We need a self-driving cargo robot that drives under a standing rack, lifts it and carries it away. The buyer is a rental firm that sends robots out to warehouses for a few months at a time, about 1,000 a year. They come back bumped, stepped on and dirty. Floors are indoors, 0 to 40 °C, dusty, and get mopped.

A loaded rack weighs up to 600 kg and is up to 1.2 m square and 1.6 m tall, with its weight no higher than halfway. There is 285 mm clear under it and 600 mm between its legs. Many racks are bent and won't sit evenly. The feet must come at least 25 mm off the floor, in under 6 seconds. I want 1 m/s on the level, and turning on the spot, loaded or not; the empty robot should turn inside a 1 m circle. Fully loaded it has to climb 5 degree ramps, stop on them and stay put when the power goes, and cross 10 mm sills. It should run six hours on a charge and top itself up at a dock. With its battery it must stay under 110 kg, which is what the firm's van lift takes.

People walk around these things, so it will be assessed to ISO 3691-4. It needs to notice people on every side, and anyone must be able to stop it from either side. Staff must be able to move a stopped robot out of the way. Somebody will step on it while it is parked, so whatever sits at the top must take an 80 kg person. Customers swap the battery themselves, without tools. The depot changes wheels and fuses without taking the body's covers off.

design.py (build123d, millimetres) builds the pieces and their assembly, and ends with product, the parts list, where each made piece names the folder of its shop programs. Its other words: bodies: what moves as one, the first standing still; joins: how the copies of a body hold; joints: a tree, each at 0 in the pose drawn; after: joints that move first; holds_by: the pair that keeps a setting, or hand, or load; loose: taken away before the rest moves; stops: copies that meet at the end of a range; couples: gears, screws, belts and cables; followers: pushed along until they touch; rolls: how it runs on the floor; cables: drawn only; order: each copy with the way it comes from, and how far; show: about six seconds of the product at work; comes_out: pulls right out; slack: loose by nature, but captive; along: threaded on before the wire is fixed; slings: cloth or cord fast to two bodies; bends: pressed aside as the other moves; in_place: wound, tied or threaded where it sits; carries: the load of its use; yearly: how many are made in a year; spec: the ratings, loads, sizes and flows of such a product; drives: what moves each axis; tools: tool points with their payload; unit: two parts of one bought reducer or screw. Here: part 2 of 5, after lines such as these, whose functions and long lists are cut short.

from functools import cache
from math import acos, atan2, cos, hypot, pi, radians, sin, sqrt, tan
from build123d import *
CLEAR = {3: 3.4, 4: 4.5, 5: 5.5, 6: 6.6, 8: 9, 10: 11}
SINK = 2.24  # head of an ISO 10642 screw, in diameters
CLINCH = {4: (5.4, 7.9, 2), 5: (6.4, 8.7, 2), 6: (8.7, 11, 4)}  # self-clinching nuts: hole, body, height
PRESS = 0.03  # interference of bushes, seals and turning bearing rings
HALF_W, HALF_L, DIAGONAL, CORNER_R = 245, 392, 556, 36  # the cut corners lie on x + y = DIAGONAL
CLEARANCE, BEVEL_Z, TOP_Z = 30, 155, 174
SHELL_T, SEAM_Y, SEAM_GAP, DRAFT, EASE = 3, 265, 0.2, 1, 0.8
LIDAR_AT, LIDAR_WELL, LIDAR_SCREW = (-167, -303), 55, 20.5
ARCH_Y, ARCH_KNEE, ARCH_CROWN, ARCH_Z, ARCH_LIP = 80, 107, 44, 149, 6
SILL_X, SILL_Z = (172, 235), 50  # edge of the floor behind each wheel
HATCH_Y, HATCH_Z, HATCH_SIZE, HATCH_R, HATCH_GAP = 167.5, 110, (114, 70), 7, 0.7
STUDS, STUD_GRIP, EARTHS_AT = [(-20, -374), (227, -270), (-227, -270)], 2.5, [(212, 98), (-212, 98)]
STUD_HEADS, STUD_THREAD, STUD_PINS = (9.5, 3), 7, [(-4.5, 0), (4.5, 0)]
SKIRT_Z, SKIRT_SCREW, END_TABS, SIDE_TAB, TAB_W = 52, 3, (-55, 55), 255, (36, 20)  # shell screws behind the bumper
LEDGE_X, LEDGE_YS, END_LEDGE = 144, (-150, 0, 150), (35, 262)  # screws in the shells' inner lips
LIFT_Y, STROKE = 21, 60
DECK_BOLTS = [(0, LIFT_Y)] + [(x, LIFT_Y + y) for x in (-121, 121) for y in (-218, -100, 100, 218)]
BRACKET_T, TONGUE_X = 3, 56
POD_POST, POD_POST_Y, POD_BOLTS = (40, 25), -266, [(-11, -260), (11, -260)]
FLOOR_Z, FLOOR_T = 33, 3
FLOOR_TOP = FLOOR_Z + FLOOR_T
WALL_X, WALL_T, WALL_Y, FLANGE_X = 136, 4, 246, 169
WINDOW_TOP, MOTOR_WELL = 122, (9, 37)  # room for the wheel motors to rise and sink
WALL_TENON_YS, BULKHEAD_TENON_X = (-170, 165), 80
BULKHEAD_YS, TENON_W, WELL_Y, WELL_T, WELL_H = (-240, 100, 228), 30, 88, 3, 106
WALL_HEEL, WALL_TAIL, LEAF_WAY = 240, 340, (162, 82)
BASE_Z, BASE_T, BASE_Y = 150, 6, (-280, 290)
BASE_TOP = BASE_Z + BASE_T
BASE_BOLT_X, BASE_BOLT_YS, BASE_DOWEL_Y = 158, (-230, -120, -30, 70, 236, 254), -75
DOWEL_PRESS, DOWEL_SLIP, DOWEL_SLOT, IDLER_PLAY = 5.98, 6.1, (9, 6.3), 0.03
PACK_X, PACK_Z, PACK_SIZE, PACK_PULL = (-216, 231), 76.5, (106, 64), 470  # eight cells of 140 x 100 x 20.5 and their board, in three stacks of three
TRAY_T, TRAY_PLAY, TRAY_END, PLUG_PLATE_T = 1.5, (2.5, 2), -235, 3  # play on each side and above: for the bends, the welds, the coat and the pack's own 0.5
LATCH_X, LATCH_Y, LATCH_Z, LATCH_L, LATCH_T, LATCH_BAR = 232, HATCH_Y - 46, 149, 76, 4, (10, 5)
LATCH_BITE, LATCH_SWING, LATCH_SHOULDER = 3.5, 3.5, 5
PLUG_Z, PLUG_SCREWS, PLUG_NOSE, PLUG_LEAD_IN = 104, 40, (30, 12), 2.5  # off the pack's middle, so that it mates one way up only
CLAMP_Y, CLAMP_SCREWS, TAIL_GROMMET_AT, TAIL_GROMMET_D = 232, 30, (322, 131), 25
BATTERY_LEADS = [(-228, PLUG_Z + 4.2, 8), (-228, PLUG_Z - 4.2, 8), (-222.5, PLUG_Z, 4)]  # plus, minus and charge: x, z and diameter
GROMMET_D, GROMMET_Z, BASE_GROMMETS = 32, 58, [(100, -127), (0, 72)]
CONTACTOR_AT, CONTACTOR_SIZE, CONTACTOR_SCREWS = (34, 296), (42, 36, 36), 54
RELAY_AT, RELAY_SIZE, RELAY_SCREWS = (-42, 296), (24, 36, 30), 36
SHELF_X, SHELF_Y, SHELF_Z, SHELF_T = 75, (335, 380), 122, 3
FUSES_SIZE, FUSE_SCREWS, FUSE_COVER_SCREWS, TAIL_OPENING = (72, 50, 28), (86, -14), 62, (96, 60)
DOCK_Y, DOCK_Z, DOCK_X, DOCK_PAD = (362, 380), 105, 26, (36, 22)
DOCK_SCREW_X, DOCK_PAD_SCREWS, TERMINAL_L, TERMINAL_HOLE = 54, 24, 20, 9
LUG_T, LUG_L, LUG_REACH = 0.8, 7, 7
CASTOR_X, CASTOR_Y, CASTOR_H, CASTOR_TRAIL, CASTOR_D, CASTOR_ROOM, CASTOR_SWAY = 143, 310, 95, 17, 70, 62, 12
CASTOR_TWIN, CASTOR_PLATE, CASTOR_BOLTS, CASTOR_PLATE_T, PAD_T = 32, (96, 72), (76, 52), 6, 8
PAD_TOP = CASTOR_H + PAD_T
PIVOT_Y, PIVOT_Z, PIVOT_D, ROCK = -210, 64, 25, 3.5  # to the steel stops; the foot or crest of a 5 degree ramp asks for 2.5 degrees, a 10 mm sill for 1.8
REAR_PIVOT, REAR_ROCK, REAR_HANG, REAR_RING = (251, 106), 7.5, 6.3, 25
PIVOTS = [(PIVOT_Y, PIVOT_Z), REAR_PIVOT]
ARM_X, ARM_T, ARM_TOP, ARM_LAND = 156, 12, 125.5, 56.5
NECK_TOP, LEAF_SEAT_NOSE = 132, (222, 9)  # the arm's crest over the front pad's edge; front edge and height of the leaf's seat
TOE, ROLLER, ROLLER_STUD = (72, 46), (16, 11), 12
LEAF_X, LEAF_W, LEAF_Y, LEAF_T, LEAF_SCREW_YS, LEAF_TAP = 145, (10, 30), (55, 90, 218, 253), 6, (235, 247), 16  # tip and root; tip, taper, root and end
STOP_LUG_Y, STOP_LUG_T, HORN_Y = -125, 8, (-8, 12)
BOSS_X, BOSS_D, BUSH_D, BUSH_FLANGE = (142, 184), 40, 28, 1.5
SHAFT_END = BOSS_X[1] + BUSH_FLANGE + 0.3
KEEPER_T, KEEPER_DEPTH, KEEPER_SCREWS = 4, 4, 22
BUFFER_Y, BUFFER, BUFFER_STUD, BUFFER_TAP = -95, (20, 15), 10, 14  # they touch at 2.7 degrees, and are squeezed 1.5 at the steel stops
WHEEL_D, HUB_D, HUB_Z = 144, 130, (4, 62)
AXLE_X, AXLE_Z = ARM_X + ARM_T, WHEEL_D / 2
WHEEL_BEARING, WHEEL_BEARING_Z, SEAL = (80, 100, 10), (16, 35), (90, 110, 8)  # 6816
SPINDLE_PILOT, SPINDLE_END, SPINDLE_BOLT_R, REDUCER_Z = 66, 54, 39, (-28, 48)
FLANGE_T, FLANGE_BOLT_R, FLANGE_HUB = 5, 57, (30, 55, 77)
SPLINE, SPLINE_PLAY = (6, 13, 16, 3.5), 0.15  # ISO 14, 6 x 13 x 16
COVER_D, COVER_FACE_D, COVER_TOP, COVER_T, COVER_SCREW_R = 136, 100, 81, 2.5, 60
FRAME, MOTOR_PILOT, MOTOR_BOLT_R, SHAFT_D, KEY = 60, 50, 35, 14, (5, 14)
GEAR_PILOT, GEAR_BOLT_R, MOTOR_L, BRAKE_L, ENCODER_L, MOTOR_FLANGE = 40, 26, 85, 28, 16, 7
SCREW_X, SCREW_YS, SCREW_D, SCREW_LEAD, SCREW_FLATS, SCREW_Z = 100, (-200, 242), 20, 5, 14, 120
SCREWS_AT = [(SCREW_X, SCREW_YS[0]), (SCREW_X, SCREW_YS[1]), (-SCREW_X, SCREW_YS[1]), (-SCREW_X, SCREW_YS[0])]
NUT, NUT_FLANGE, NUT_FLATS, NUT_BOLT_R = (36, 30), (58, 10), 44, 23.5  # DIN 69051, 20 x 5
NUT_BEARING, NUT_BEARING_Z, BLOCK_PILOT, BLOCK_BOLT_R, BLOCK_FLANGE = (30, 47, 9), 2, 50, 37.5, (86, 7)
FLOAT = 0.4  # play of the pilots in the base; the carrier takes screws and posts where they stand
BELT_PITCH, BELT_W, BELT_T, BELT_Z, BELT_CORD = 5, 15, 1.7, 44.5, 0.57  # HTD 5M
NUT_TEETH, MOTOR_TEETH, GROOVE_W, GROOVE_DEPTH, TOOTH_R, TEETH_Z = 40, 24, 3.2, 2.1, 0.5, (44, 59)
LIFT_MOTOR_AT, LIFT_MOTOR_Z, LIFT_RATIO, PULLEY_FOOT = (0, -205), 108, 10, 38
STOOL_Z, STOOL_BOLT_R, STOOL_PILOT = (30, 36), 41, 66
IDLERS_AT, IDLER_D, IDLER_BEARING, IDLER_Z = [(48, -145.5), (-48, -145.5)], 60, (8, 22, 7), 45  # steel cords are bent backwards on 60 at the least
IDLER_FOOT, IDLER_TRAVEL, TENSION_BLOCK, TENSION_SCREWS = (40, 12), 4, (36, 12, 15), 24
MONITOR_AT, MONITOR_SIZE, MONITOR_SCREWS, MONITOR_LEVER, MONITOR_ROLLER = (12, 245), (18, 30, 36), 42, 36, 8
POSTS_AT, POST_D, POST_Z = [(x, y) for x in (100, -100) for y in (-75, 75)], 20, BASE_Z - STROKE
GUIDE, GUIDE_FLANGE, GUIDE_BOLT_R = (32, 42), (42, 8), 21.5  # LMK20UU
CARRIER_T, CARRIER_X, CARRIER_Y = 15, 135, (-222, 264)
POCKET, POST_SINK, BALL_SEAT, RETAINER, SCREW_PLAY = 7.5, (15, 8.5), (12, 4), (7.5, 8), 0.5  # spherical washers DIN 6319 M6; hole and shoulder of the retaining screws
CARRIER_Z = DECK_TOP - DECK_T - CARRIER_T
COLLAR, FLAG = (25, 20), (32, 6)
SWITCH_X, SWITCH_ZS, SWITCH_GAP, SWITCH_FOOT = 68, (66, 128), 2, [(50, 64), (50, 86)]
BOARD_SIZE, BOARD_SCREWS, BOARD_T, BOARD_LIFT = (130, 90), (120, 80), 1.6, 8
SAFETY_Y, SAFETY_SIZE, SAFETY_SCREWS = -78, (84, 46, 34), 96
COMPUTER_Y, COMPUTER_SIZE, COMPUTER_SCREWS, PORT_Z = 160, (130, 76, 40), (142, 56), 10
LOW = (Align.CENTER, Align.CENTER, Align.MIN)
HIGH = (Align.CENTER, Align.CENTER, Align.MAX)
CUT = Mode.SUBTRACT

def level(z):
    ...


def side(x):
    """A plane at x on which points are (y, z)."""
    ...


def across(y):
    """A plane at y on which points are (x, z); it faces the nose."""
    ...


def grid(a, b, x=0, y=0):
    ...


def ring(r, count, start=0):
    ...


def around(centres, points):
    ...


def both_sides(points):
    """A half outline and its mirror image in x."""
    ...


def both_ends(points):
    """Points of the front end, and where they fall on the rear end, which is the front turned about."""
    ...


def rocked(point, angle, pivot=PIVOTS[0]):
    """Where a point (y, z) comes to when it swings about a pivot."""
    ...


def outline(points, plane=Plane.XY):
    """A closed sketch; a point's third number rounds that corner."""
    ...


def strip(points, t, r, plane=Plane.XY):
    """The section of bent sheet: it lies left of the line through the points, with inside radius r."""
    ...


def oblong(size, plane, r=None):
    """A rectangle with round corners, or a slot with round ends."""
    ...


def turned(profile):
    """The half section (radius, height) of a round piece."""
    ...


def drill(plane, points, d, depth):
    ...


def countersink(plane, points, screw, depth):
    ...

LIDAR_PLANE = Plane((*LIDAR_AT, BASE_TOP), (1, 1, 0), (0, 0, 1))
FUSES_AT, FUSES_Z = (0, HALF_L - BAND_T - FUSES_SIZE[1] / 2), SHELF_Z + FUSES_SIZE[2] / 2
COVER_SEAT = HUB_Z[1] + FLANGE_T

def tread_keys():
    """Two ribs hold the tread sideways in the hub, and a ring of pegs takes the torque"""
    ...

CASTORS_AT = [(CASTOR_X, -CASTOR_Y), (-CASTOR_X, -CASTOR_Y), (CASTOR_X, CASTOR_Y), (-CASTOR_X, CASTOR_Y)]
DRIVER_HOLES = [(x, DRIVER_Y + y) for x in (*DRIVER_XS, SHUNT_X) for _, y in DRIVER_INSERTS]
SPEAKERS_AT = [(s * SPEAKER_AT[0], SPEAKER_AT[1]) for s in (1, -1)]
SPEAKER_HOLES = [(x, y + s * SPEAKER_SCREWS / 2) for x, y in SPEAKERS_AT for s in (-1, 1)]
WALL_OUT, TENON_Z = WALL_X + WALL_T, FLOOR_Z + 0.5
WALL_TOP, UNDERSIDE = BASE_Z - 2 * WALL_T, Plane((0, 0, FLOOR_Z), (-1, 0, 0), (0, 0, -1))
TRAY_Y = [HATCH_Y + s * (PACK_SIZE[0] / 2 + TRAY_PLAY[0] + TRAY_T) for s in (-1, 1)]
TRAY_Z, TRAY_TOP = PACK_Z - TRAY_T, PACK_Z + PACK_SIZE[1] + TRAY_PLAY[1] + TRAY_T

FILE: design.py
KEEPER_Z = PIVOT_D / 2 - KEEPER_DEPTH
KEEPER_HOLES = [(s * KEEPER_SCREWS / 2, KEEPER_Z + 12) for s in (-1, 1)]
KEEPER_TAPS = around(PIVOTS, KEEPER_HOLES)
FLOOR_TAPS = [(x + s * screws / 2, y) for (x, y), screws in ((CONTACTOR_AT, CONTACTOR_SCREWS), (RELAY_AT, RELAY_SCREWS)) for s in (-1, 1)]


def tenon(centre):
    """The corners of a tab that locates an upright plate in the floor."""
    return [(centre - TENON_W / 2, FLOOR_TOP), (centre - TENON_W / 2, TENON_Z), (centre + TENON_W / 2, TENON_Z), (centre + TENON_W / 2, FLOOR_TOP)]


@cache
def make_floor():
    t, tab_x, tab_y = FLOOR_T, HALF_W - SHELL_T, HALF_L - SHELL_T
    x, y, diagonal, inner = tab_x - 2 * t - 1, tab_y - 2 * t - 1, DIAGONAL - 6, WALL_OUT + 3
    corner = [(diagonal - y, -y, 10), (x, x - diagonal, 10)]
    well = [(inner, -MOTOR_WELL[1], 2), (MOTOR_WELL[0], -MOTOR_WELL[1], 10)]
    front = [*corner, (x, -ARCH_Y - 2, 4), (inner, -ARCH_Y - 2, 4), *well]
    rear = [*corner, (x, -WELL_Y), (inner, -WELL_Y, 4), *well]
    with BuildPart() as floor:
        extrude(outline(both_sides(front + [(x, -y, *r) for x, y, *r in reversed(rear)]), level(FLOOR_Z)), t)
        for s in (-1, 1):  # tabs for the shells
            for at in END_TABS:
                extrude(strip([(s * (y - 1), FLOOR_Z), (s * tab_y, FLOOR_Z), (s * tab_y, SKIRT_Z + 6)][::s], t, t, side(at)), TAB_W[0] / 2, both=True)
            for at in (-SIDE_TAB, SIDE_TAB):
                extrude(strip([(s * (x - 1), FLOOR_Z), (s * tab_x, FLOOR_Z), (s * tab_x, SKIRT_Z + 6)][::s], t, t, across(at)), TAB_W[1] / 2, both=True)
            drill(across(s * tab_y), [(at, SKIRT_Z) for at in END_TABS], SKIRT_SCREW, t)
            drill(side(s * tab_x), [(at, SKIRT_Z) for at in (-SIDE_TAB, SIDE_TAB)], SKIRT_SCREW, t)
        with BuildSketch(level(FLOOR_Z)):
            with Locations(*CASTORS_AT[:2]):
                Circle(CASTOR_ROOM)
            with Locations(*CASTORS_AT[2:]):
                SlotCenterToCenter(CASTOR_SWAY, 2 * CASTOR_ROOM, rotation=90)
            with Locations(*[(s * (ARM_X + ARM_T / 2), LEAF_SCREW_YS[1]) for s in (-1, 1)]):  # lets a driver up to the leaves' screws
                SlotCenterToCenter(2 * (LEAF_SCREW_YS[1] - LEAF_SCREW_YS[0]), 14, rotation=90)
            with Locations(*[(s * (WALL_X + WALL_T / 2), at) for s in (-1, 1) for at in WALL_TENON_YS]):
                Rectangle(WALL_T + 0.3, TENON_W + 0.3)
            with Locations(*[(s * BULKHEAD_TENON_X, at) for s in (-1, 1) for at in BULKHEAD_YS]):
                Rectangle(TENON_W + 0.3, WALL_T + 0.3)
            with Locations(*SPEAKERS_AT), GridLocations(9, 1, 3, 1):  # speaker grilles
                SlotOverall(50, 4, rotation=90)
        extrude(amount=t, mode=CUT)
        drill(level(FLOOR_Z), both_ends(STUDS), CLINCH[5][0], t)
        drill(level(FLOOR_Z), EARTHS_AT, CLINCH[6][0], t)
        drill(level(FLOOR_Z), FLOOR_TAPS, 4, t)
        countersink(UNDERSIDE, DRIVER_HOLES, 4, t)
        countersink(UNDERSIDE, SPEAKER_HOLES, 3, t)
    return floor.part


def side_wall(left):
    """A beam from pivot to pivot, with a window for the wheel motor and a notch for the battery. Its tail is the rear rocker's stop."""
    t, (front, rear), (y, z) = WALL_T, (TRAY_Y[0] - 0.2, TRAY_Y[1] + 0.2), REAR_PIVOT
    flange_end, window, hip = BASE_Y[1] - 10, FRAME / 2 + 10, y + 18
    tail = [(*rocked((at, PAD_TOP), REAR_ROCK, REAR_PIVOT), 2) for at in (hip, WALL_TAIL)]
    web = [(-WALL_Y, FLOOR_TOP), *tenon(WALL_TENON_YS[0]), (-window, FLOOR_TOP), (-window, WINDOW_TOP, 10), (window, WINDOW_TOP, 10), (window, FLOOR_TOP),
           *tenon(WALL_TENON_YS[1]), (WALL_HEEL, FLOOR_TOP), (WALL_HEEL, z - 42, 10), (hip, z - 12, 10), *tail, (WALL_TAIL, BASE_Z - 2, 10),
           (flange_end + 22, BASE_Z - 2, 6), (flange_end + 12, WALL_TOP - 3, 6), (flange_end, WALL_TOP - 3, 1), (flange_end, WALL_TOP),
           (rear, WALL_TOP), (rear, TRAY_Z, 2), (front, TRAY_Z, 2), (front, WALL_TOP), (-WALL_Y, WALL_TOP)]
    with BuildPart() as wall:
        extrude(outline(web, side(WALL_X)), t)
        for start, end in ((-WALL_Y, front), (rear, flange_end)):
            extrude(strip([(WALL_OUT, WALL_TOP - 1), (WALL_OUT, BASE_Z - t), (FLANGE_X, BASE_Z - t)], t, t, across(end)), end - start)
        drill(side(WALL_X), PIVOTS, PIVOT_D, t)
        drill(level(BASE_Z), [(BASE_BOLT_X, y) for y in BASE_BOLT_YS], CLINCH[6][0], t)
        if left:
            drill(level(BASE_Z), [(BASE_BOLT_X, BASE_DOWEL_Y)], DOWEL_SLIP, t)
            drill(side(WALL_X), KEEPER_TAPS, 4, t)
        else:
            extrude(oblong(DOWEL_SLOT, Plane((BASE_BOLT_X, BASE_DOWEL_Y, BASE_Z))), -t, mode=CUT)  # the second dowel only clocks the lift's base
            drill(side(WALL_X), [TAIL_GROMMET_AT], TAIL_GROMMET_D, t)  # for the battery's leads
    return wall.part


@cache
def make_left_wall():
    return side_wall(left=True)


@cache
def make_right_wall():
    with BuildPart() as wall:
        add(side_wall(left=False))
        mirror(about=Plane.YZ, mode=Mode.REPLACE)
    return wall.part


@cache
def make_bulkhead():
    plane = across(WALL_T / 2)
    with BuildPart() as bulkhead:
        extrude(outline([(-WALL_X, FLOOR_TOP), *tenon(-BULKHEAD_TENON_X), *tenon(BULKHEAD_TENON_X), (WALL_X, FLOOR_TOP), (WALL_X, BASE_Z, 2), (-WALL_X, BASE_Z, 2)], plane), WALL_T)
        with BuildSketch(plane):
            with Locations((-71, 94), (71, 94)):
                RectangleRounded(86, 68, 14)
            with Locations((0, GROMMET_Z)):
                Circle(GROMMET_D / 2)
        extrude(amount=WALL_T, mode=CUT)
    return bulkhead.part


@cache
def make_well_wall():
    """Shuts the wheel well behind, and braces the floor's outer part; the leaf passes under its inner end."""
    with BuildPart() as wall:
        extrude(strip([(WALL_OUT, WELL_Y), (LATCH_X, WELL_Y), (LATCH_X, WELL_Y + 20)], WELL_T, WELL_T, level(FLOOR_TOP)), WELL_H, dir=(0, 0, 1))
        extrude(outline([(WALL_X, FLOOR_Z), (LEAF_WAY[0], FLOOR_Z), (*LEAF_WAY, 4), (WALL_X, LEAF_WAY[1])], across(WELL_Y)), WELL_T, both=True, mode=CUT)
    return wall.part


@cache
def make_right_well_wall():
    with BuildPart() as wall:
        add(make_well_wall())
        mirror(about=Plane.YZ, mode=Mode.REPLACE)
    return wall.part


@cache
def make_well_sill():
    """Laps the joint of floor and well wall behind the wheel."""
    with BuildPart() as sill:
        extrude(oblong((SILL_X[1] - SILL_X[0], SILL_Z - FLOOR_Z), Plane.XY, 1), WELL_T)
    return sill.part


LAND_START = BUFFER_Y - 15
STOP_LUG_TOP = round(rocked((LAND_START, ARM_LAND), -ROCK)[1], 2)


@cache
def make_stop_lug():
    """A gusset between wall and floor; the rocker lands on its step when the drive wheel hangs."""
    step, end = ARM_X - 4, AXLE_X + 2
    with BuildPart() as lug:
        extrude(outline([(WALL_OUT, FLOOR_TOP), (end, FLOOR_TOP), (end, STOP_LUG_TOP, 1), (step, STOP_LUG_TOP, 2), (step - 4, FLOOR_TOP + 50, 2), (WALL_OUT, FLOOR_TOP + 50)]),
                STOP_LUG_T / 2, both=True)
    return lug.part


def castor_pad_line(x, y):
    """The outer end of a plate that a castor is bolted to."""
    a, b = CASTOR_PLATE[0] / 2, CASTOR_PLATE[1] / 2
    return [(x + a, y - b, 12), (x + a, y + b, 12)]


FUSE_FEET = [(s * FUSE_SCREWS[0] / 2, FUSE_SCREWS[1]) for s in (-1, 1)]
FUSE_HOLES = around([FUSES_AT], FUSE_FEET)
DOCK_HOLES = [(s * DOCK_SCREW_X, sum(DOCK_Y) / 2) for s in (-1, 1)]


@cache
def make_rear_shelf():
    """Stands between the rear castors, with the fuses on it and the dock contacts under it."""
    t, (front, rear) = SHELF_T, SHELF_Y
    with BuildPart() as shelf:
        extrude(strip(both_sides([(SHELF_X, FLOOR_TOP), (SHELF_X, SHELF_Z)]), t, t, across(rear)), rear - front, dir=(0, -1, 0))
        drill(level(SHELF_Z), FUSE_HOLES, 4, t)
        drill(level(SHELF_Z), DOCK_HOLES, CLEAR[4], t)
    return shelf.part


PLUG_HOLES = [(HATCH_Y + s * PLUG_SCREWS / 2, PLUG_Z) for s in (-1, 1)]
CLAMP_HOLES = [(CLAMP_Y, PLUG_Z + s * CLAMP_SCREWS / 2) for s in (-1, 1)]
LATCH_HOLES = [(LATCH_Y, LATCH_Z), (LATCH_Y + LATCH_L, LATCH_Z)]


@cache
def make_battery_tray():
    t, (front, rear), lip = TRAY_T, TRAY_Y, 14
    section = [(front + lip, TRAY_TOP), (front, TRAY_TOP), (front, TRAY_Z), (rear, TRAY_Z), (rear, TRAY_TOP), (rear - lip, TRAY_TOP)]
    with BuildPart() as tray:
        extrude(strip(section, t, t, side(TRAY_END)), LATCH_X - TRAY_END)
        extrude(oblong((2 * (PACK_X[0] - TRAY_END), 30), across(rear).shift_origin((TRAY_END, rear, PLUG_Z)), 4), t, mode=CUT)  # lets the plug's leads out
    return tray.part


@cache
def make_plug_plate():
    """Shuts the tray's far end, takes the pack's thrust through its plug, and carries the clamp for the plug's leads."""
    front, rear = TRAY_Y[0], CLAMP_Y + 8
    with BuildPart() as plate:
        extrude(oblong((rear - front, TRAY_TOP - TRAY_Z), Plane(((front + rear) / 2, (TRAY_Z + TRAY_TOP) / 2, 0)), 3), PLUG_PLATE_T)
        drill(Plane.XY, PLUG_HOLES + CLAMP_HOLES, CLEAR[4], PLUG_PLATE_T)
    return plate.part


@cache
def make_latch_bar():
    """Bridges the tray's mouth; it carries the latch."""
    height, t = LATCH_BAR
    with BuildPart() as bar:
        extrude(oblong((PACK_SIZE[0], height), Plane((HATCH_Y, TRAY_TOP + height / 2, 0)), 1), t)
        drill(Plane.XY, LATCH_HOLES, 5, t)
    return bar.part


LATCH_TOOTH = PACK_Z + PACK_SIZE[1] - LATCH_BITE - LATCH_Z


def latch_blank():
    """The second screw, in the slot, ends the latch's swing and takes the pack's thrust."""
    end, r, lift = LATCH_L, 5.5, LATCH_L * sin(radians(LATCH_SWING))
    with BuildPart() as blank:
        extrude(outline([(-6, -r, 5), (end - 14, -r, 2), (end - 10, LATCH_TOOTH), (end + 10, LATCH_TOOTH), (end + 10, -1, 3), (end + 3.5, r, 4), (-6, r, 5)]), LATCH_T)
        extrude(oblong((7, 6 + lift), Plane((end, -lift / 2, 0)), 3), LATCH_T, mode=CUT)
        drill(Plane.XY, [(0, 0)], 6.2, LATCH_T)
    return blank.part


@cache
def make_battery_latch():
    """A drop latch: the pack lifts it by its bevel on the way in, it falls behind the pack's end, and a finger on the bevel lifts it again."""
    with BuildPart() as latch:
        add(latch_blank())
        bevel = [(LATCH_TOOTH, LATCH_T - LATCH_BITE), (LATCH_TOOTH + LATCH_BITE, LATCH_T), (LATCH_TOOTH, LATCH_T)]
        extrude(outline(bevel, side(LATCH_L)), 20, both=True, mode=CUT)
    return latch.part


def stud_section(head):
    end = -STUD_GRIP - STUD_THREAD
    return chamfered([(0, end), (2.5, end), (2.5, -STUD_GRIP), (5, -STUD_GRIP), (5, 0), (7.5, 0), (7.5, head), (0, head)], 1, 6)


def bumper_stud(head):
    """Squeezes the bumper's foot until its shoulder seats; a pin driver turns it."""
    with BuildPart() as stud:
        revolve(turned(stud_section(head)), Axis.Z)
        drill(level(head), STUD_PINS, 2.5, 1.8)
    return stud.part


@cache
def make_bumper_stud():
    return bumper_stud(STUD_HEADS[0])


@cache
def make_bumper_screw():
    return bumper_stud(STUD_HEADS[1])


SWITCH_Y = POSTS_AT[1][1]


@cache
def make_switch_bracket():
    """Hangs under the lift's base, where its two end switches are set against a stop collar's flag on the bench.
    Each trips 2 mm before its hard stop, and the drive creeps the rest."""
    t = BRACKET_T
    with BuildPart() as bracket:
        extrude(strip([(SWITCH_X + t, SWITCH_ZS[0] - 12), (SWITCH_X + t, BASE_Z), (SWITCH_FOOT[0][0] - 8, BASE_Z)], t, t, across(SWITCH_Y)), 18, both=True)
        drill(level(BASE_Z), SWITCH_FOOT, CLEAR[5], t)
        with BuildSketch(side(SWITCH_X)):
            with Locations(*[(SWITCH_Y, z) for z in SWITCH_ZS]):
                SlotOverall(12, 8.4, rotation=90)
        extrude(amount=t, mode=CUT)
    return bracket.part


DOCK_PAD_HOLES = [(s * DOCK_PAD_SCREWS / 2, 0) for s in (-1, 1)]
DOCK_CONTACT_HOLES = [(s * DOCK_X + x, DOCK_Z) for s in (-1, 1) for x, _ in DOCK_PAD_HOLES]
DOCK_TERMINALS = [(s * DOCK_X, DOCK_Z) for s in (-1, 1)]  # a brass stud in each contact takes the lead, so no insulation lies in the joint
DOCK_L, DOCK_H, DOCK_TAP, DOCK_TOP, INSULATOR_TAP = 2 * DOCK_SCREW_X + 16, 32, 9.5, SHELF_Z - SHELF_T, 17


@cache
def make_dock_insulator():
    depth = DOCK_Y[1] - DOCK_Y[0]
    with BuildPart() as block:
        with Locations((0, sum(DOCK_Y) / 2, DOCK_TOP)):
            Box(DOCK_L, depth, DOCK_H, align=HIGH)
        drill(level(DOCK_TOP), DOCK_HOLES, 4, INSULATOR_TAP)
        drill(across(DOCK_Y[0]), DOCK_CONTACT_HOLES, CLEAR[4], depth)
        drill(across(DOCK_Y[0]), DOCK_TERMINALS, TERMINAL_HOLE, depth)
    return block.part


@cache
def make_dock_contact():
    with BuildPart() as contact:
        Box(*DOCK_PAD, HALF_L - DOCK_Y[1], align=LOW)
        drill(Plane.XY, [*DOCK_PAD_HOLES, (0, 0)], 4, DOCK_TAP)
    return contact.part


# ---------------------------------------------------------------- Rockers and drive wheels

SPINDLE_BOLTS, GEAR_BOLTS, MOTOR_BOLTS = ring(SPINDLE_BOLT_R, 6), ring(GEAR_BOLT_R, 4, 45), ring(MOTOR_BOLT_R, 4, 45)
FLANGE_BOLTS = ring(FLANGE_BOLT_R, 6, 30)
KEYWAY = SHAFT_D / 2 + 2.3  # DIN 6885
BUFFER_SEATS = [Plane((BUFFER_Y, z, ARM_T / 2), (1, 0, 0), (0, s, 0)) for z, s in ((ARM_LAND, -1), (ARM_TOP, 1))]


@cache
def make_rocker_arm():
    """Lies flat: x runs along the robot and y up. The drive wheel and the toe are at one end, the front castor at the other.
    At the ends of its swing the horn lands flat under the wall's flange, and the belly on the stop lug."""
    low, nose, pad, (y, z) = CLEARANCE + 1, -CASTOR_Y - 28, CASTOR_PLATE[1] / 2 - CASTOR_Y, TOE
    horn = [(*rocked((at, BASE_Z - WALL_T), -ROCK), 4) for at in reversed(HORN_Y)]
    with BuildPart() as arm:
        extrude(outline([(30, low, 14), (y + 9, z - 9, 8), (y + 9, z + 9, 8), (50, AXLE_Z - 6, 10), (50, AXLE_Z + 18, 20), *horn, (HORN_Y[0] - 6, ARM_TOP, 4),
                         (PIVOT_Y, ARM_TOP, 30), (pad, NECK_TOP, 30), (nose, PAD_TOP + 10, 4), (nose, PAD_TOP), (pad + 4, PAD_TOP, 6),
                         (PIVOT_Y - 22, PIVOT_Z - 25, 25), (PIVOT_Y + 22, PIVOT_Z - 25, 20),
                         (*rocked((STOP_LUG_Y - 12, STOP_LUG_TOP), ROCK), 8), (LAND_START, ARM_LAND), (BUFFER_Y + 20, ARM_LAND, 8), (-40, low, 20)]), ARM_T)
        drill(Plane.XY, [TOE], 6, ARM_T)
        drill(Plane.XY, [(PIVOT_Y, PIVOT_Z)], BOSS_D + 0.3, ARM_T)
        drill(Plane.XY, [(0, AXLE_Z)], SPINDLE_PILOT, ARM_T)
        drill(Plane.XY, [(x, y + AXLE_Z) for x, y in SPINDLE_BOLTS], CLEAR[6], ARM_T)
        for seat in BUFFER_SEATS:
            drill(seat, [(0, 0)], 6, BUFFER_TAP)
    return arm.part


LEAF_Z = TOE[1] + ROLLER[0] / 2
LEAF_SEAT = Plane((0, LEAF_Z + LEAF_T, ARM_T / 2), (1, 0, 0), (0, -1, 0))


@cache
def make_rear_rocker_arm():
    """Lies flat as the rocker arm does. It cradles its boss, with the leaf's seat below and the castor's pad behind."""
    (y, z), r, seat, (nose, height), end, tail = REAR_PIVOT, REAR_RING, LEAF_Z + LEAF_T, LEAF_SEAT_NOSE, LEAF_Y[-1], CASTOR_Y + 10
    with BuildPart() as arm:
        extrude(outline([(nose, seat, 2), (end, seat), (y + 19, z - 19, 2), (y, PAD_TOP), (tail, PAD_TOP), (tail, PAD_TOP + 6, 3), (tail - 15, PAD_TOP + 11, 20),
                         (y + 20, z + r, r), (y - 29.5, z + r, r), (y - 20, seat + 14, 8), (nose, seat + height, 2)]), ARM_T)
        drill(Plane.XY, [REAR_PIVOT], BOSS_D + 0.3, ARM_T)
        drill(LEAF_SEAT, [(at, 0) for at in LEAF_SCREW_YS], 6, LEAF_TAP)
    return arm.part


@cache
def make_rocker_leaf():
    """A tapered leaf spring, flat when free."""
    (narrow, wide), (tip, taper, root, end), x = LEAF_W, LEAF_Y, LEAF_X
    with BuildPart() as leaf:
        extrude(outline([(x, tip, 3), (x + narrow, tip, 3), (x + narrow, taper, 40), (x + wide, root, 40), (x + wide, end, 3), (x, end, 3)]), LEAF_T / 2, both=True)
        drill(Plane.XY, [(ARM_X + ARM_T / 2, y) for y in LEAF_SCREW_YS], CLEAR[6], LEAF_T)
    return leaf.part


def chamfered(points, *corners, size=0.5):
    """A half section with these corners, given by their place in the list, broken at 45 degrees."""
    result = []
    for k, p in enumerate(points):
        near = (points[k - 1], points[(k + 1) % len(points)])
        result += [tuple(Vector(p) + (Vector(q) - Vector(p)).normalized() * size)[:2] for q in near] if k in corners else [p]
    return [(round(r, 4), round(z, 4)) for r, z in result]

def boss_section(stock=0):
    length, bore = BOSS_X[1] - BOSS_X[0], BUSH_D / 2 - stock
    return chamfered(chamfered([(bore, 0), (BOSS_D / 2, 0), (BOSS_D / 2, length), (bore, length)], 1, 2), 0, 5, size=0.5 + stock)


@cache
def make_rocker_boss():
    with BuildPart() as boss:
        revolve(turned(boss_section()), Axis.Z)
    return boss.part


@cache
def make_castor_pad():
    with BuildPart() as pad:
        extrude(outline(both_sides(castor_pad_line(0, 0))), PAD_T)
        drill(Plane.XY, grid(*CASTOR_BOLTS), 8, PAD_T)
    return pad.part


SHAFT_FIT, SHAFT_TAP, KEEPER_SLOT = 0.04, 24, KEEPER_T + 0.4


def pivot_section(fit=SHAFT_FIT):
    r = (PIVOT_D - fit) / 2
    return chamfered([(0, -SHAFT_END), (r, -SHAFT_END), (r, SHAFT_END), (0, SHAFT_END)], 1, 2, size=1)


@cache
def make_pivot_shaft():
    """Runs through both side walls; a rocker swings on each end."""
    with BuildPart() as shaft:
        revolve(turned(pivot_section()), Axis.Z)
        for z in (-SHAFT_END, SHAFT_END):
            drill(level(z), [(0, 0)], 10, SHAFT_TAP)
        with Locations((0, KEEPER_Z + 5, WALL_X - KEEPER_T / 2)):  # slot for the keeper, DIN 15058
            Box(PIVOT_D, 10, KEEPER_SLOT, mode=CUT)
    return shaft.part


@cache
def make_keeper():
    with BuildPart() as keeper:
        extrude(oblong((KEEPER_SCREWS + 14, 20), Plane((0, KEEPER_Z + 10, 0)), 3), KEEPER_T)
        drill(Plane.XY, KEEPER_HOLES, CLEAR[4], KEEPER_T)
    return keeper.part


CIRCLIP_Z, SHOULDER_R = WHEEL_BEARING_Z[1] + WHEEL_BEARING[2], 42.5
WHEEL_CIRCLIP = (76.5, 2.5)  # DIN 471, 80
SPINDLE_TAP, HUB_TAP, PULLEY_TAP, GROOVE_PLAY = 12, 15, 15, 0.15


def spindle_section(grooved=True):
    seat, first, bore = WHEEL_BEARING[0] / 2 - 0.005, WHEEL_BEARING_Z[0], FRAME / 2 + 0.2
    pilot, neck, top = SPINDLE_PILOT / 2 - 0.015, WHEEL_CIRCLIP[0] / 2, CIRCLIP_Z + WHEEL_CIRCLIP[1] + GROOVE_PLAY
    groove = [(seat, CIRCLIP_Z), (neck, CIRCLIP_Z), (neck, top), (seat, top)] * grooved
    return chamfered([(seat, SPINDLE_END), (GEAR_PILOT / 2, SPINDLE_END), (GEAR_PILOT / 2, REDUCER_Z[1]), (bore, REDUCER_Z[1]), (bore, -4), (pilot, -4), (pilot, 0),
                      (SEAL[0] / 2, 0), (SEAL[0] / 2, first - 1), (SHOULDER_R, first - 1), (SHOULDER_R, first), (seat, first), *groove], 0, 4, 5, 8)


@cache
def make_spindle():
    """Hollow: the reducer lies inside it and the wheel's bearings outside."""
    with BuildPart() as spindle:
        revolve(turned(spindle_section()), Axis.Z)
        drill(Plane.XY, SPINDLE_BOLTS, 6, SPINDLE_TAP)
        drill(level(SPINDLE_END), GEAR_BOLTS, CLEAR[5], SPINDLE_END - REDUCER_Z[1])
    return spindle.part


def spacer_section():
    bore, low, high = WHEEL_BEARING[0] / 2 + 0.1, WHEEL_BEARING_Z[0] + WHEEL_BEARING[2], WHEEL_BEARING_Z[1]
    return chamfered([(bore, low), (SHOULDER_R, low), (SHOULDER_R, high), (bore, high)], 0, 3)


@cache
def make_bearing_spacer():
    """Stands between the inner rings of a wheel's bearings."""
    with BuildPart() as sleeve:
        revolve(turned(spacer_section()), Axis.Z)
    return sleeve.part


SEAL_Z = HUB_Z[0] + 1


def hub_section():
    (low, high), seat, (first, second) = HUB_Z, (WHEEL_BEARING[1] - PRESS) / 2, WHEEL_BEARING_Z
    seal, step, rib = (SEAL[1] - PRESS) / 2, SEAL_Z + SEAL[2], first + WHEEL_BEARING[2]
    return chamfered([(seal, low), (HUB_D / 2, low), (HUB_D / 2, high), (seat, high), (seat, second), (seat - 3, second), (seat - 3, rib), (seat, rib),
                      (seat, step), (seal, step)], 0, 3, 8, size=0.8)


@cache
def make_hub():
    with BuildPart() as hub:
        revolve(turned(hub_section()), Axis.Z)
        add(tread_keys(), mode=CUT)
        drill(level(HUB_Z[1]), FLANGE_BOLTS, 5, HUB_TAP)
    return hub.part


def drive_flange_section():
    (d, low, high), face, pilot, bore = FLANGE_HUB, HUB_Z[1], WHEEL_BEARING[1] / 2 - PRESS, SPLINE[1] / 2 + SPLINE_PLAY
    return chamfered([(bore, low), (d / 2, low), (d / 2, face - 2), (pilot, face - 2), (pilot, face), (HUB_D / 2, face), (HUB_D / 2, COVER_SEAT),
                      (d / 2, COVER_SEAT), (d / 2, high), (bore, high)], 0, 3, 6, 8)


def keyway(z0, z1):
    with Locations((KEYWAY / 2, 0, z0)):
        Box(KEYWAY, KEY[0], z1 - z0, align=LOW, mode=CUT)


def spline_teeth(play=0):
    """The outline of a spline's teeth, which meet inside its minor diameter."""
    count, _, major, width = SPLINE
    tip, half = major / 2 + play, (width + play) / 2
    tooth = [Vector(tip, -half), Vector(tip, half), Vector(half / tan(pi / count), half)]
    return [tuple(p.rotate(Axis.Z, 360 * k / count))[:2] for k in range(count) for p in tooth]


@cache
def make_drive_flange():
    """Takes the torque from the reducer's shaft to the hub. Its spline floats, so the wheel's bearings alone centre the wheel; with the flange off, the wheel runs free."""
    low, high = FLANGE_HUB[1:]
    with BuildPart() as flange:
        revolve(turned(drive_flange_section()), Axis.Z)
        extrude(outline(spline_teeth(SPLINE_PLAY), level(low)), high - low, mode=CUT)
        countersink(level(COVER_SEAT), FLANGE_BOLTS, 5, FLANGE_T)
        drill(level(COVER_SEAT), ring(COVER_SCREW_R, 6), 3, FLANGE_T)
    return flange.part


# ---------------------------------------------------------------- Lift

BLOCK_BOLTS, STOOL_BOLTS, GUIDE_BOLTS = ring(BLOCK_BOLT_R, 4, 45), ring(STOOL_BOLT_R, 4), ring(GUIDE_BOLT_R, 4, 45)
NUT_BOLTS = ring(NUT_BOLT_R, 2) + ring(NUT_BOLT_R, 4, 45)  # DIN 69051, hole pattern 1
LIDAR_HOLES = [tuple(LIDAR_PLANE.from_local_coords(p))[:2] for p in grid(2 * LIDAR_SCREW, 2 * LIDAR_SCREW)]
BASE_BOLTS = [(s * BASE_BOLT_X, y) for s in (1, -1) for y in BASE_BOLT_YS]
BASE_DOWELS = [(s * BASE_BOLT_X, BASE_DOWEL_Y) for s in (1, -1)]
SIDE_LEDGES = [(s * LEDGE_X, y) for s in (1, -1) for y in LEDGE_YS]
END_LEDGES = both_ends([(s * END_LEDGE[0], -END_LEDGE[1]) for s in (-1, 1)])
COMPUTER_HOLES = grid(*COMPUTER_SCREWS, 0, COMPUTER_Y)
SAFETY_HOLES = [(s * SAFETY_SCREWS / 2, SAFETY_Y) for s in (-1, 1)]
MONITOR_FEET = [(0, s * MONITOR_SCREWS / 2) for s in (-1, 1)]
MONITOR_HOLES = around([MONITOR_AT], MONITOR_FEET)
TENSION_HOLES = [(s * TENSION_SCREWS / 2, 0) for s in (-1, 1)]
TENSIONERS_AT = [(x, y + IDLER_FOOT[0] / 2 + IDLER_TRAVEL + TENSION_BLOCK[1] / 2) for x, y in IDLERS_AT]


BASE_TAPS = {5: around(SCREWS_AT, BLOCK_BOLTS) + around([LIFT_MOTOR_AT], STOOL_BOLTS) + around(POSTS_AT, GUIDE_BOLTS) + around(TENSIONERS_AT, TENSION_HOLES) + SWITCH_FOOT,
             4: SIDE_LEDGES + END_LEDGES + COMPUTER_HOLES + SAFETY_HOLES + MONITOR_HOLES, 3: both_ends(LIDAR_HOLES) + grid(*BOARD_SCREWS)}


@cache
def make_lift_base():
    """Shuts the frame's box, and carries the lift, the lidars and the electronics."""
    (front, rear), (x, y), reach = BASE_Y, LIDAR_AT, 40
    arm = [(-FLANGE_X, y + reach + 5, 6), (x - reach, y, 8), (x, y - reach, 8)]
    edge = [*arm, (x + front - y + reach, front, 10), (FLANGE_X, front, 12), *[(-a, -b, r) for a, b, r in arm], (rear + y - reach - x, rear, 10), (-FLANGE_X, rear, 12)]
    top = level(BASE_TOP)
    with BuildPart() as base:
        extrude(outline(edge, level(BASE_Z)), BASE_T)
        with BuildSketch(top):
            with Locations((0, COMPUTER_Y)):
                RectangleRounded(100, 56, 12)
            with Locations((-108, 150), (108, 150)):
                RectangleRounded(44, 70, 12)
            with Locations(*IDLERS_AT):
                SlotOverall(CLEAR[8] + 2 * IDLER_TRAVEL, CLEAR[8], rotation=90)
        extrude(amount=-BASE_T, mode=CUT)
        drill(top, SCREWS_AT, BLOCK_PILOT + FLOAT, BASE_T)
        drill(top, [LIFT_MOTOR_AT], STOOL_PILOT + FLOAT, BASE_T)
        drill(top, POSTS_AT, POST_D + 1, BASE_T)
        drill(top, BASE_GROMMETS, GROMMET_D, BASE_T)
        drill(top, BASE_BOLTS + POD_BOLTS, CLEAR[6], BASE_T)
        drill(top, BASE_DOWELS, DOWEL_PRESS, BASE_T)
        for d, points in BASE_TAPS.items():
            drill(top, points, d, BASE_T)
    return base.part


NUT_BEARING_TOP = NUT_BEARING_Z + 2 * NUT_BEARING[2]
BLOCK_CIRCLIP = (49.5, 1.75)  # DIN 472, 47


def block_section(grooved=True):
    seat, pilot, (d, t), top = NUT_BEARING[1] / 2, BLOCK_PILOT / 2, BLOCK_FLANGE, NUT_BEARING_TOP + 4.5
    groove, wide = NUT_BEARING_TOP + BLOCK_CIRCLIP[1] + GROOVE_PLAY, BLOCK_CIRCLIP[0] / 2
    return chamfered([(21, NUT_BEARING_Z), (21, -3), (pilot, -3), (pilot, 0), (d / 2, 0), (d / 2, t), (29, t), (29, top), (seat, top),
                      *[(seat, groove), (wide, groove), (wide, NUT_BEARING_TOP), (seat, NUT_BEARING_TOP)] * grooved, (seat, NUT_BEARING_Z)], 2, 5, 7, 8)


@cache
def make_bearing_block():
    with BuildPart() as block:
        revolve(turned(block_section()), Axis.Z)
        drill(Plane.XY, BLOCK_BOLTS, CLEAR[5], BLOCK_FLANGE[1])
    return block.part


def tip_radius(teeth):
    return round(teeth * BELT_PITCH / (2 * pi) - BELT_CORD, 2)


def belt_grooves(teeth):
    """HTD 5M grooves, round at the root and at the teeth's tips."""
    tip, r = tip_radius(teeth), GROOVE_W / 2
    with BuildSketch() as toothed:
        Circle(tip)
        with PolarLocations(tip - GROOVE_DEPTH + r, teeth):
            Circle(r, mode=CUT)
        fillet(toothed.vertices(), TOOTH_R)
    with BuildSketch(level(TEETH_Z[0])) as grooves:
        Circle(tip + 1)
        add(toothed.sketch, mode=CUT)
    return grooves.sketch


LOCK_THREAD, RELIEF = (-5, 0.5, 1.5), (1.2, 2.5)  # M30 x 1.5: start, end, pitch; its relief's depth and width


def nut_pulley_section(grooved=True):
    seat, bore, (low, top), tip = NUT_BEARING[0] / 2, SCREW_D / 2 + 1, TEETH_Z, tip_radius(NUT_TEETH)
    (start, end, _), floor, neck = LOCK_THREAD, top - NUT[1] - 0.5, NUT_BEARING_TOP + 6
    relief = [(seat, end), (seat - RELIEF[0], end), (seat - RELIEF[0], end + RELIEF[1]), (seat, end + RELIEF[1])] * grooved
    return chamfered([(NUT[0] / 2, top), (NUT[0] / 2, floor), (bore, floor), (bore, start), (seat, start), *relief, (seat, NUT_BEARING_TOP), (seat + 2.5, NUT_BEARING_TOP),
                      (seat + 2.5, neck), (29, neck), (29, low - 2), (33, low - 2), (33, low), (tip, low), (tip, top)], 0, 4, size=1)


@cache
def make_nut_pulley():
    """Turns a ball nut; its sleeve runs in a pair of angular-contact bearings."""
    with BuildPart() as pulley:
        revolve(turned(nut_pulley_section()), Axis.Z)
        extrude(belt_grooves(NUT_TEETH), TEETH_Z[1] - TEETH_Z[0], mode=CUT)
        drill(level(TEETH_Z[1]), NUT_BOLTS, 6, PULLEY_TAP)
    return pulley.part


LOCK_NUT, LOCK_PINS = (41, 6), ring(17.75, 2)


def lock_nut_section(stock=0):
    (d, t), bore = LOCK_NUT, NUT_BEARING[0] / 2 - stock
    return chamfered([(bore, 0), (d / 2, 0), (d / 2, t), (bore, t)], 1, 2)


@cache
def make_lock_nut():
    """Slim enough to turn inside the bearing block's shoulder; it clamps the inner rings, and a pin spanner turns it."""
    with BuildPart() as lock:
        revolve(turned(lock_nut_section()), Axis.Z)
        drill(Plane.XY, LOCK_PINS, 2.5, 3)
    return lock.part


def motor_pulley_section():
    (low, top), tip = TEETH_Z, tip_radius(MOTOR_TEETH)
    return chamfered([(SHAFT_D / 2, PULLEY_FOOT), (21, PULLEY_FOOT), (21, low), (tip, low), (tip, top), (SHAFT_D / 2, top)], 0, 5)


@cache
def make_motor_pulley():
    with BuildPart() as pulley:
        revolve(turned(motor_pulley_section()), Axis.Z)
        extrude(belt_grooves(MOTOR_TEETH), TEETH_Z[1] - TEETH_Z[0], mode=CUT)
        keyway(PULLEY_FOOT, TEETH_Z[1])
    return pulley.part


STOOL_FLANGE = (94, 6)


def stool_section():
    bore, pilot, (seat, top), (d, t) = FRAME / 2 + 0.5, STOOL_PILOT / 2, STOOL_Z, STOOL_FLANGE
    return chamfered([(bore, -3), (pilot, -3), (pilot, 0), (d / 2, 0), (d / 2, t), (35, t), (35, top), (GEAR_PILOT / 2, top), (GEAR_PILOT / 2, seat), (bore, seat)], 0, 1, 4, 6)


@cache
def make_motor_stool():
    """Hangs the lift's reducer under the base, with its shaft at the height of the belt."""
    with BuildPart() as stool:
        revolve(turned(stool_section()), Axis.Z)
        drill(Plane.XY, STOOL_BOLTS, CLEAR[5], STOOL_FLANGE[1])
        drill(level(STOOL_Z[1]), GEAR_BOLTS, CLEAR[5], STOOL_Z[1] - STOOL_Z[0])
    return stool.part


IDLER_TOP, IDLER_TRACK = IDLER_Z + 2 * IDLER_BEARING[2], (BELT_Z - 0.5, BELT_Z + BELT_W + 0.5)


def idler_section(grooved=True):
    r, rim, seat, (low, high) = IDLER_D / 2, IDLER_D / 2 + 3, (IDLER_BEARING[1] + IDLER_PLAY) / 2, IDLER_TRACK
    return chamfered([(seat, low - 1.5), (rim, low - 1.5), *[(rim, low), (r, low), (r, high), (rim, high)] * grooved, (rim, high + 1.5), (seat - 1.5, high + 1.5),
                      (seat - 1.5, IDLER_TOP), (seat, IDLER_TOP)], 0)


@cache
def make_idler():
    with BuildPart() as idler:
        revolve(turned(idler_section()), Axis.Z)
    return idler.part


IDLER_BORE, DRAW_Z = 8.5, IDLER_FOOT[1] / 2
DRAW_SEAT = Plane((0, IDLER_FOOT[0] / 2, DRAW_Z), (1, 0, 0), (0, 1, 0))


def idler_post_section():
    (d, foot), bore = IDLER_FOOT, IDLER_BORE / 2
    return chamfered([(bore, 0), (d / 2, 0), (d / 2, foot), (12, foot), (9, foot + 3), (9, IDLER_Z - 4.5), (6, IDLER_Z - 4.5), (6, IDLER_Z), (bore, IDLER_Z)], 1, 2, 5)


@cache
def make_idler_post():
    """Stands on a wide foot over a slot of the base; a draw screw in the foot tensions the belt and holds against it."""
    with BuildPart() as post:
        revolve(turned(idler_post_section()), Axis.Z)
        drill(DRAW_SEAT, [(0, 0)], 5, IDLER_FOOT[0] / 2)
    return post.part


@cache
def make_tension_block():
    """The abutment of an idler's draw screw."""
    _, width, height = TENSION_BLOCK
    with BuildPart() as block:
        Box(*TENSION_BLOCK, align=LOW)
        drill(Plane.XY, TENSION_HOLES, CLEAR[5], height)
        drill(across(0), [(0, DRAW_Z)], CLEAR[5], width)
    return block.part


POST_SHOULDER, POST_TAP, POST_FIT = BASE_TOP + GUIDE[1], 19, 0.01


def post_section(stock=0):
    r = (POST_D - POST_FIT) / 2 + stock
    section = [(0, POST_Z), (r, POST_Z), (r, POST_SHOULDER), (GUIDE[0] / 2, POST_SHOULDER), (GUIDE[0] / 2, CARRIER_Z), (0, CARRIER_Z)]
    return chamfered(chamfered(section, 4), 1, size=1 + stock)


@cache
def make_guide_post():
    """Its shoulder, on the bush's steel shell, is the lower hard stop. Its flat top is bolted to the carrier last, where its bush holds it."""
    with BuildPart() as post:
        revolve(turned(post_section()), Axis.Z)
        for z in (POST_Z, CARRIER_Z):
            drill(level(z), [(0, 0)], 8, POST_TAP)
    return post.part


COLLAR_L = COLLAR[1] + FLAG[1]


def collar_section():
    (d, neck), flag = COLLAR, FLAG[0] / 2
    return chamfered([(4.25, -COLLAR_L), (flag, -COLLAR_L), (flag, -neck), (d / 2, -neck), (d / 2, 0), (4.25, 0)], 1, 2, 4)


@cache
def make_stop_collar():
    """On a post's end: its top is the upper hard stop, and its wide foot the flag for the end switches."""
    with BuildPart() as collar:
        revolve(turned(collar_section()), Axis.Z)
    return collar.part


CARRIER_TOP, SCREW_POCKET, SCREW_TOP = CARRIER_Z + CARRIER_T, (30, SCREW_FLATS + 2 * SCREW_PLAY), CARRIER_Z + POCKET - BALL_SEAT[1]
RETAINER_SINK = (13, CARRIER_TOP - SCREW_TOP - RETAINER[1] + 0.3)


@cache
def make_carrier():
    """Backs the deck and joins the four posts. It rests on the ball screws by spherical washers and with play, so that they carry thrust only."""
    (front, rear), rail = CARRIER_Y, 80
    with BuildPart() as carrier:
        extrude(outline(both_sides([(CARRIER_X, front, 12), (CARRIER_X, rear - 18, 8), (CARRIER_X - 18, rear, 8)]), level(CARRIER_Z)), CARRIER_T)
        for start, end in ((front + 44, LIFT_Y - 18), (LIFT_Y + 18, rear - 44)):
            extrude(oblong((2 * rail, end - start), Plane((0, (start + end) / 2, CARRIER_Z)), 24), CARRIER_T, mode=CUT)
        extrude(oblong((110, 40), Plane((0, rear + 10, CARRIER_Z)), 10), CARRIER_T, mode=CUT)  # lets a driver down to the rear shell's screws
        with BuildSketch(level(CARRIER_Z)):
            with Locations(*SCREWS_AT):  # flats keep the screws from turning
                SlotOverall(*SCREW_POCKET, rotation=90)
        extrude(amount=POCKET, mode=CUT)
        for points, hole, (d, depth) in ((SCREWS_AT, RETAINER[0], RETAINER_SINK), (POSTS_AT, CLEAR[8], POST_SINK)):
            with Locations(level(CARRIER_TOP)), Locations(*points):
                CounterBoreHole(hole / 2, d / 2, depth, CARRIER_T)
        drill(level(CARRIER_Z), DECK_BOLTS, 6, CARRIER_T)
    return carrier.part


@cache
def make_control_board():
    """Motion controller, CAN, 3.3 V converter, the drives' precharge and the outputs for the lights."""
    with BuildPart() as board:
        extrude(oblong(BOARD_SIZE, Plane.XY, 3), BOARD_T)
        drill(Plane.XY, grid(*BOARD_SCREWS), 3.2, BOARD_T)
    return board.part


# ---------------------------------------------------------------- Standard parts

SOCKET = {3: 2.5, 4: 3, 5: 4, 6: 5, 8: 6, 10: 8}


def hexagon(flats, plane=Plane.XY):
    with BuildSketch(plane) as sketch:
        RegularPolygon(flats / 2, 6, major_radius=False)
    return sketch.sketch


def screw(d, length, head, socket):
    """A shank toward -z under the head's half section, with a hexagon socket."""
    top = head[-1][1]
    with BuildPart() as part:
        revolve(turned([(0, -length), (0.4 * d, -length), (d / 2, 0.1 * d - length), *head, (0, top)]), Axis.Z)
        extrude(hexagon(socket, level(top)), -0.4 * d, mode=CUT)
    return part.part


@cache
def cap_screw(d, length):
    r = {3: 5.5, 4: 7, 5: 8.5, 6: 10, 8: 13, 10: 16}[d] / 2
    return screw(d, length, [(d / 2, 0), (r, 0), (r, 0.9 * d), (0.9 * r, d)], SOCKET[d])


@cache
def button_screw(d, length):
    return screw(d, length, [(d / 2, 0), (0.95 * d, 0), (0.95 * d, 0.1 * d), (0.8 * d, 0.38 * d, 0.5 * d), (0.42 * d, 0.55 * d)], 0.6 * d)


@cache
def countersunk_screw(d, length):
    return screw(d, length, [(d / 2, -0.62 * d), (SINK * d / 2, 0)], 0.62 * d)


@cache
def shoulder_screw(length):
    """Low head, shoulder 6, thread M5 x 6 behind a relief."""
    return screw(5, length + 6, [(2.5, -length - 1), (2, -length - 1), (2, -length), (2.985, -length), (2.985, 0), (5, 0), (5, 2), (4.5, 2.5)], 3)


@cache
def tapping_screw(d, length):
    with BuildPart() as part:
        revolve(turned([(0, -length), (0.1 * d, -length), (d / 2, 0.8 * d - length), (d / 2, 0), (0.95 * d, 0), (0.95 * d, 0.48 * d), (0.62 * d, 0.83 * d), (0, 0.83 * d)]), Axis.Z)
    return part.part


@cache
def washer(bore, d, t):
    with BuildPart() as part:
        Cylinder(d / 2, t, align=LOW)
        drill(Plane.XY, [(0, 0)], bore, t)
    return part.part


@cache
def nut(d, flats, height):
    with BuildPart() as part:
        extrude(hexagon(flats), height)
        drill(Plane.XY, [(0, 0)], d, height)
    return part.part


@cache
def clinch_nut(d):
    hole, body, height = CLINCH[d]
    with BuildPart() as part:
        revolve(turned([(d / 2, -0.9), (hole / 2, -0.9), (hole / 2, 0), (body / 2, 0), (body / 2, height), (d / 2, height)]), Axis.Z)
    return part.part


@cache
def nylon_nut(d, flats, height, top):
    with BuildPart() as part:
        add(nut(d, flats, height))
        with Locations(level(height)):
            Cone(0.47 * flats, 0.4 * flats, top - height, align=LOW)
        drill(level(top), [(0, 0)], d, top)
    return part.part


@cache
def spacer(d, height):
    """Hexagon spacer with a stud below and a thread above."""
    with BuildPart() as part:
        extrude(hexagon(1.75 * d), height)
        Cylinder(d / 2, BASE_T - 0.5, align=HIGH)
        drill(level(height), [(0, 0)], d, 0.8 * height)
    return part.part


@cache
def pin(d, length, chamfer=0.6):
    with BuildPart() as part:
        revolve(turned(chamfered([(0, 0), (d / 2, 0), (d / 2, length), (0, length)], 1, 2, size=chamfer)), Axis.Z)
    return part.part


@cache
def make_cone_seat():
    with BuildPart() as seat:
        revolve(turned([(3.55, 0), (BALL_SEAT[0] / 2, 0), (BALL_SEAT[0] / 2, 2.8), (5.5, 2.8), (3.55, 2.8 - 1.95 * tan(pi / 6))]), Axis.Z)
    return seat.part


@cache
def make_spherical_washer():
    with BuildPart() as part:
        add(washer(6.4, *BALL_SEAT))
        with Locations(level(10.02)):
            Sphere(9, mode=Mode.INTERSECT)
    return part.part


@cache
def make_dock_lug():
    with BuildPart() as lug:
        add(washer(4.3, 8, LUG_T))
        with Locations((0, LUG_REACH - 1.5, 0)):
            Box(4, 5, LUG_T, align=LOW)
        with Locations((0, LUG_REACH, 0)):
            Cylinder(2.5, LUG_L, align=LOW)
    return lug.part


@cache
def make_lead_clamp():
    """A block that grips the battery's three leads."""
    with BuildPart() as clamp:
        extrude(oblong((12, CLAMP_SCREWS + 10), Plane((TRAY_END, CLAMP_Y, PLUG_Z), (0, 1, 0), (1, 0, 0)), 2), 18)
        with BuildSketch(across(CLAMP_Y)):
            for x, z, d in BATTERY_LEADS:
                with Locations((x, z)):
                    Circle(d / 2)
        extrude(amount=6, both=True, mode=CUT)
        drill(side(TRAY_END), CLAMP_HOLES, 4, 10)
    return clamp.part


@cache
def circlip(bore, d, t):
    with BuildPart() as part:
        add(washer(bore, d, t))
        with Locations((d / 2, 0, 0)):
            Box(d / 2, 6, t, align=LOW, mode=CUT)
    return part.part


@cache
def inner_ring(bore, d, width):
    land = (bore + 0.32 * (d - bore)) / 2
    with BuildPart() as part:
        revolve(turned(chamfered([(bore / 2, 0), (land, 0), (land, width), (bore / 2, width)], 0, 3, size=0.3)), Axis.Z)
    return part.part


@cache
def outer_ring(bore, d, width):
    """With the balls and shields, which stand back from the faces."""
    inside, land = (bore + 0.32 * (d - bore)) / 2 + 0.03, (d - 0.32 * (d - bore)) / 2
    with BuildPart() as part:
        section = [(inside, 0.3), (land, 0.3), (land, 0), (d / 2, 0), (d / 2, width), (land, width), (land, width - 0.3), (inside, width - 0.3)]
        revolve(turned(chamfered(section, 3, 4, size=0.3)), Axis.Z)
    return part.part


@cache
def grommet(t, d=GROMMET_D, wall=2.5):
    r, bore = d / 2, d / 2 - wall
    with BuildPart() as part:
        revolve(turned([(bore, -1.5), (r + 0.4 * wall, -1.5), (r + 0.4 * wall, 0), (r, 0), (r, t), (r + wall, t), (r + wall, t + 1.5), (bore, t + 1.5)]), Axis.Z)
    return part.part


@cache
def parallel_key():
    with BuildPart() as key:
        extrude(oblong(KEY[::-1], Plane((SHAFT_D / 2 - 3, 0, 0), (0, 0, 1), (1, 0, 0))), KEY[0])
    return key.part


@cache
def make_cable_clip():
    with BuildPart() as clip:
        extrude(oblong((21, 10.5), across(0).shift_origin((0, 0, 5.25)), 1), 6, both=True)
        extrude(oblong((18, 8), across(0).shift_origin((0, 0, 5.25)), 0.5), 6, both=True, mode=CUT)
    return clip.part


@cache
def make_pivot_bush():
    bore, r = PIVOT_D / 2 + 0.015, (BUSH_D + PRESS) / 2
    with BuildPart() as bush:
        revolve(turned([(bore, BUSH_FLANGE), (17.5, BUSH_FLANGE), (17.5, 0), (r, 0), (r, -18), (r - 0.5, -18.5), (bore, -18.5)]), Axis.Z)
    return bush.part


@cache
def make_buffer():
    with BuildPart() as buffer:
        Cylinder(BUFFER[0] / 2, BUFFER[1], align=LOW)
        Cylinder(3, BUFFER_STUD, align=HIGH)
    return buffer.part


ROLLER_GAP = 0.5


@cache
def make_roller_stud():
    width = ROLLER[1] + ROLLER_GAP
    with BuildPart() as stud:
        revolve(turned([(0, -ROLLER_STUD), (3, -ROLLER_STUD), (3, 0), (5.5, 0), (5.5, 2), (4, 2), (4, width - 1.5), (5.5, width - 1.5), (5.5, width), (0, width)]), Axis.Z)
        extrude(hexagon(3, level(width)), -3, mode=CUT)
    return stud.part


@cache
def make_roller_ring():
    r, low, high = ROLLER[0] / 2, ROLLER_GAP, ROLLER[1] + ROLLER_GAP
    with BuildPart() as part:
        revolve(turned([(5.55, low), (r, low), (r, high), (5.55, high), (5.55, high - 1.55), (4.03, high - 1.55), (4.03, 2.05), (5.55, 2.05)]), Axis.Z)
    return part.part


@cache
def make_lip_seal():
    lip, r, width = SEAL[0] / 2, SEAL[1] / 2, SEAL[2]
    with BuildPart() as seal:
        revolve(turned([(r, 0), (r, width), (r - 2, width), (r - 2, 2), (lip + 3, 2), (lip + 2, width - 2), (lip, width - 3), (lip + 1, 0)]), Axis.Z)
    return seal.part


# ---------------------------------------------------------------- Bought units

FORK_Z = CASTOR_D + 3


@cache
def make_castor_plate():
    under = CASTOR_H - CASTOR_PLATE_T
    with BuildPart() as plate:
        extrude(outline(both_sides(castor_pad_line(0, 0)), level(under)), CASTOR_PLATE_T)
        revolve(turned([(0, under), (33, under), (33, FORK_Z + 8), (9, FORK_Z + 8), (9, FORK_Z + 3), (13, FORK_Z + 3), (13, FORK_Z + 1), (0, FORK_Z + 1)]), Axis.Z)
        drill(level(under), grid(*CASTOR_BOLTS), CLEAR[8], CASTOR_PLATE_T)
    return plate.part


@cache
def make_castor_fork():
    axle = side(0).shift_origin((0, -CASTOR_TRAIL, CASTOR_D / 2))
    with BuildPart() as fork:
        revolve(turned([(0, FORK_Z - 2), (32, FORK_Z - 2), (32, FORK_Z + 8), (9.05, FORK_Z + 8), (9.05, FORK_Z + 3.05), (13.05, FORK_Z + 3.05), (13.05, FORK_Z + 0.95), (0, FORK_Z + 0.95)]), Axis.Z)
        extrude(outline([(28, FORK_Z), (-30, FORK_Z), (-CASTOR_TRAIL - 15, CASTOR_D / 2 - 14, 12), (-CASTOR_TRAIL + 12, CASTOR_D / 2 - 14, 12)], side(0)), 3.7, both=True)
        with Locations(axle):
            Cylinder(6, CASTOR_TWIN + 22)
            with Locations((0, 0, CASTOR_TWIN / 2 + 10.6), (0, 0, -CASTOR_TWIN / 2 - 10.6)):
                Cylinder(10, 2)
    return fork.part


@cache
def make_castor_wheel():
    """Crowned, so that it swivels easily under load."""
    r = CASTOR_D / 2
    with BuildPart() as wheel:
        revolve(turned([(6.03, -9.5), (18, -9.5), (19, -12), (r + 1, -12), (r + 1, 12), (19, 12), (18, 9.5), (6.03, 9.5)]), Axis.Z)
        Sphere(r, mode=Mode.INTERSECT)
        fillet([edge for edge in wheel.edges().filter_by(GeomType.CIRCLE) if edge.is_closed and edge.radius > 19.5], 2)
    return wheel.part


def frame_flange(plane):
    return oblong((FRAME, FRAME), plane, 5)


MOTOR_PLUG_Z, ENCODER_PLUG_Z, MOTOR_SHAFT = -57, -MOTOR_L - BRAKE_L - ENCODER_L / 2, 25


@cache
def make_motor_stator():
    flat, r = 13.5, FRAME / 2
    with BuildPart() as stator:
        extrude(frame_flange(Plane.XY), -MOTOR_FLANGE)
        extrude(outline(both_sides([(flat, -r), (r, -flat), (r, flat), (flat, r)]), level(-MOTOR_FLANGE)), MOTOR_FLANGE - MOTOR_L)
        Cylinder(MOTOR_PILOT / 2 - 0.01, 3, align=LOW)
        with Locations((0, r + 7, MOTOR_PLUG_Z)):  # keyed plug for the phases and the brake
            Box(22, 14, 18)
        revolve(turned([(0, 3), (7.55, 3), (7.55, -12), (15, -12), (15, 10 - MOTOR_L), (5.05, 10 - MOTOR_L), (5.05, -MOTOR_L), (0, -MOTOR_L)]), Axis.Z, mode=CUT)
        drill(Plane.XY, MOTOR_BOLTS, CLEAR[4], MOTOR_FLANGE)
    return stator.part
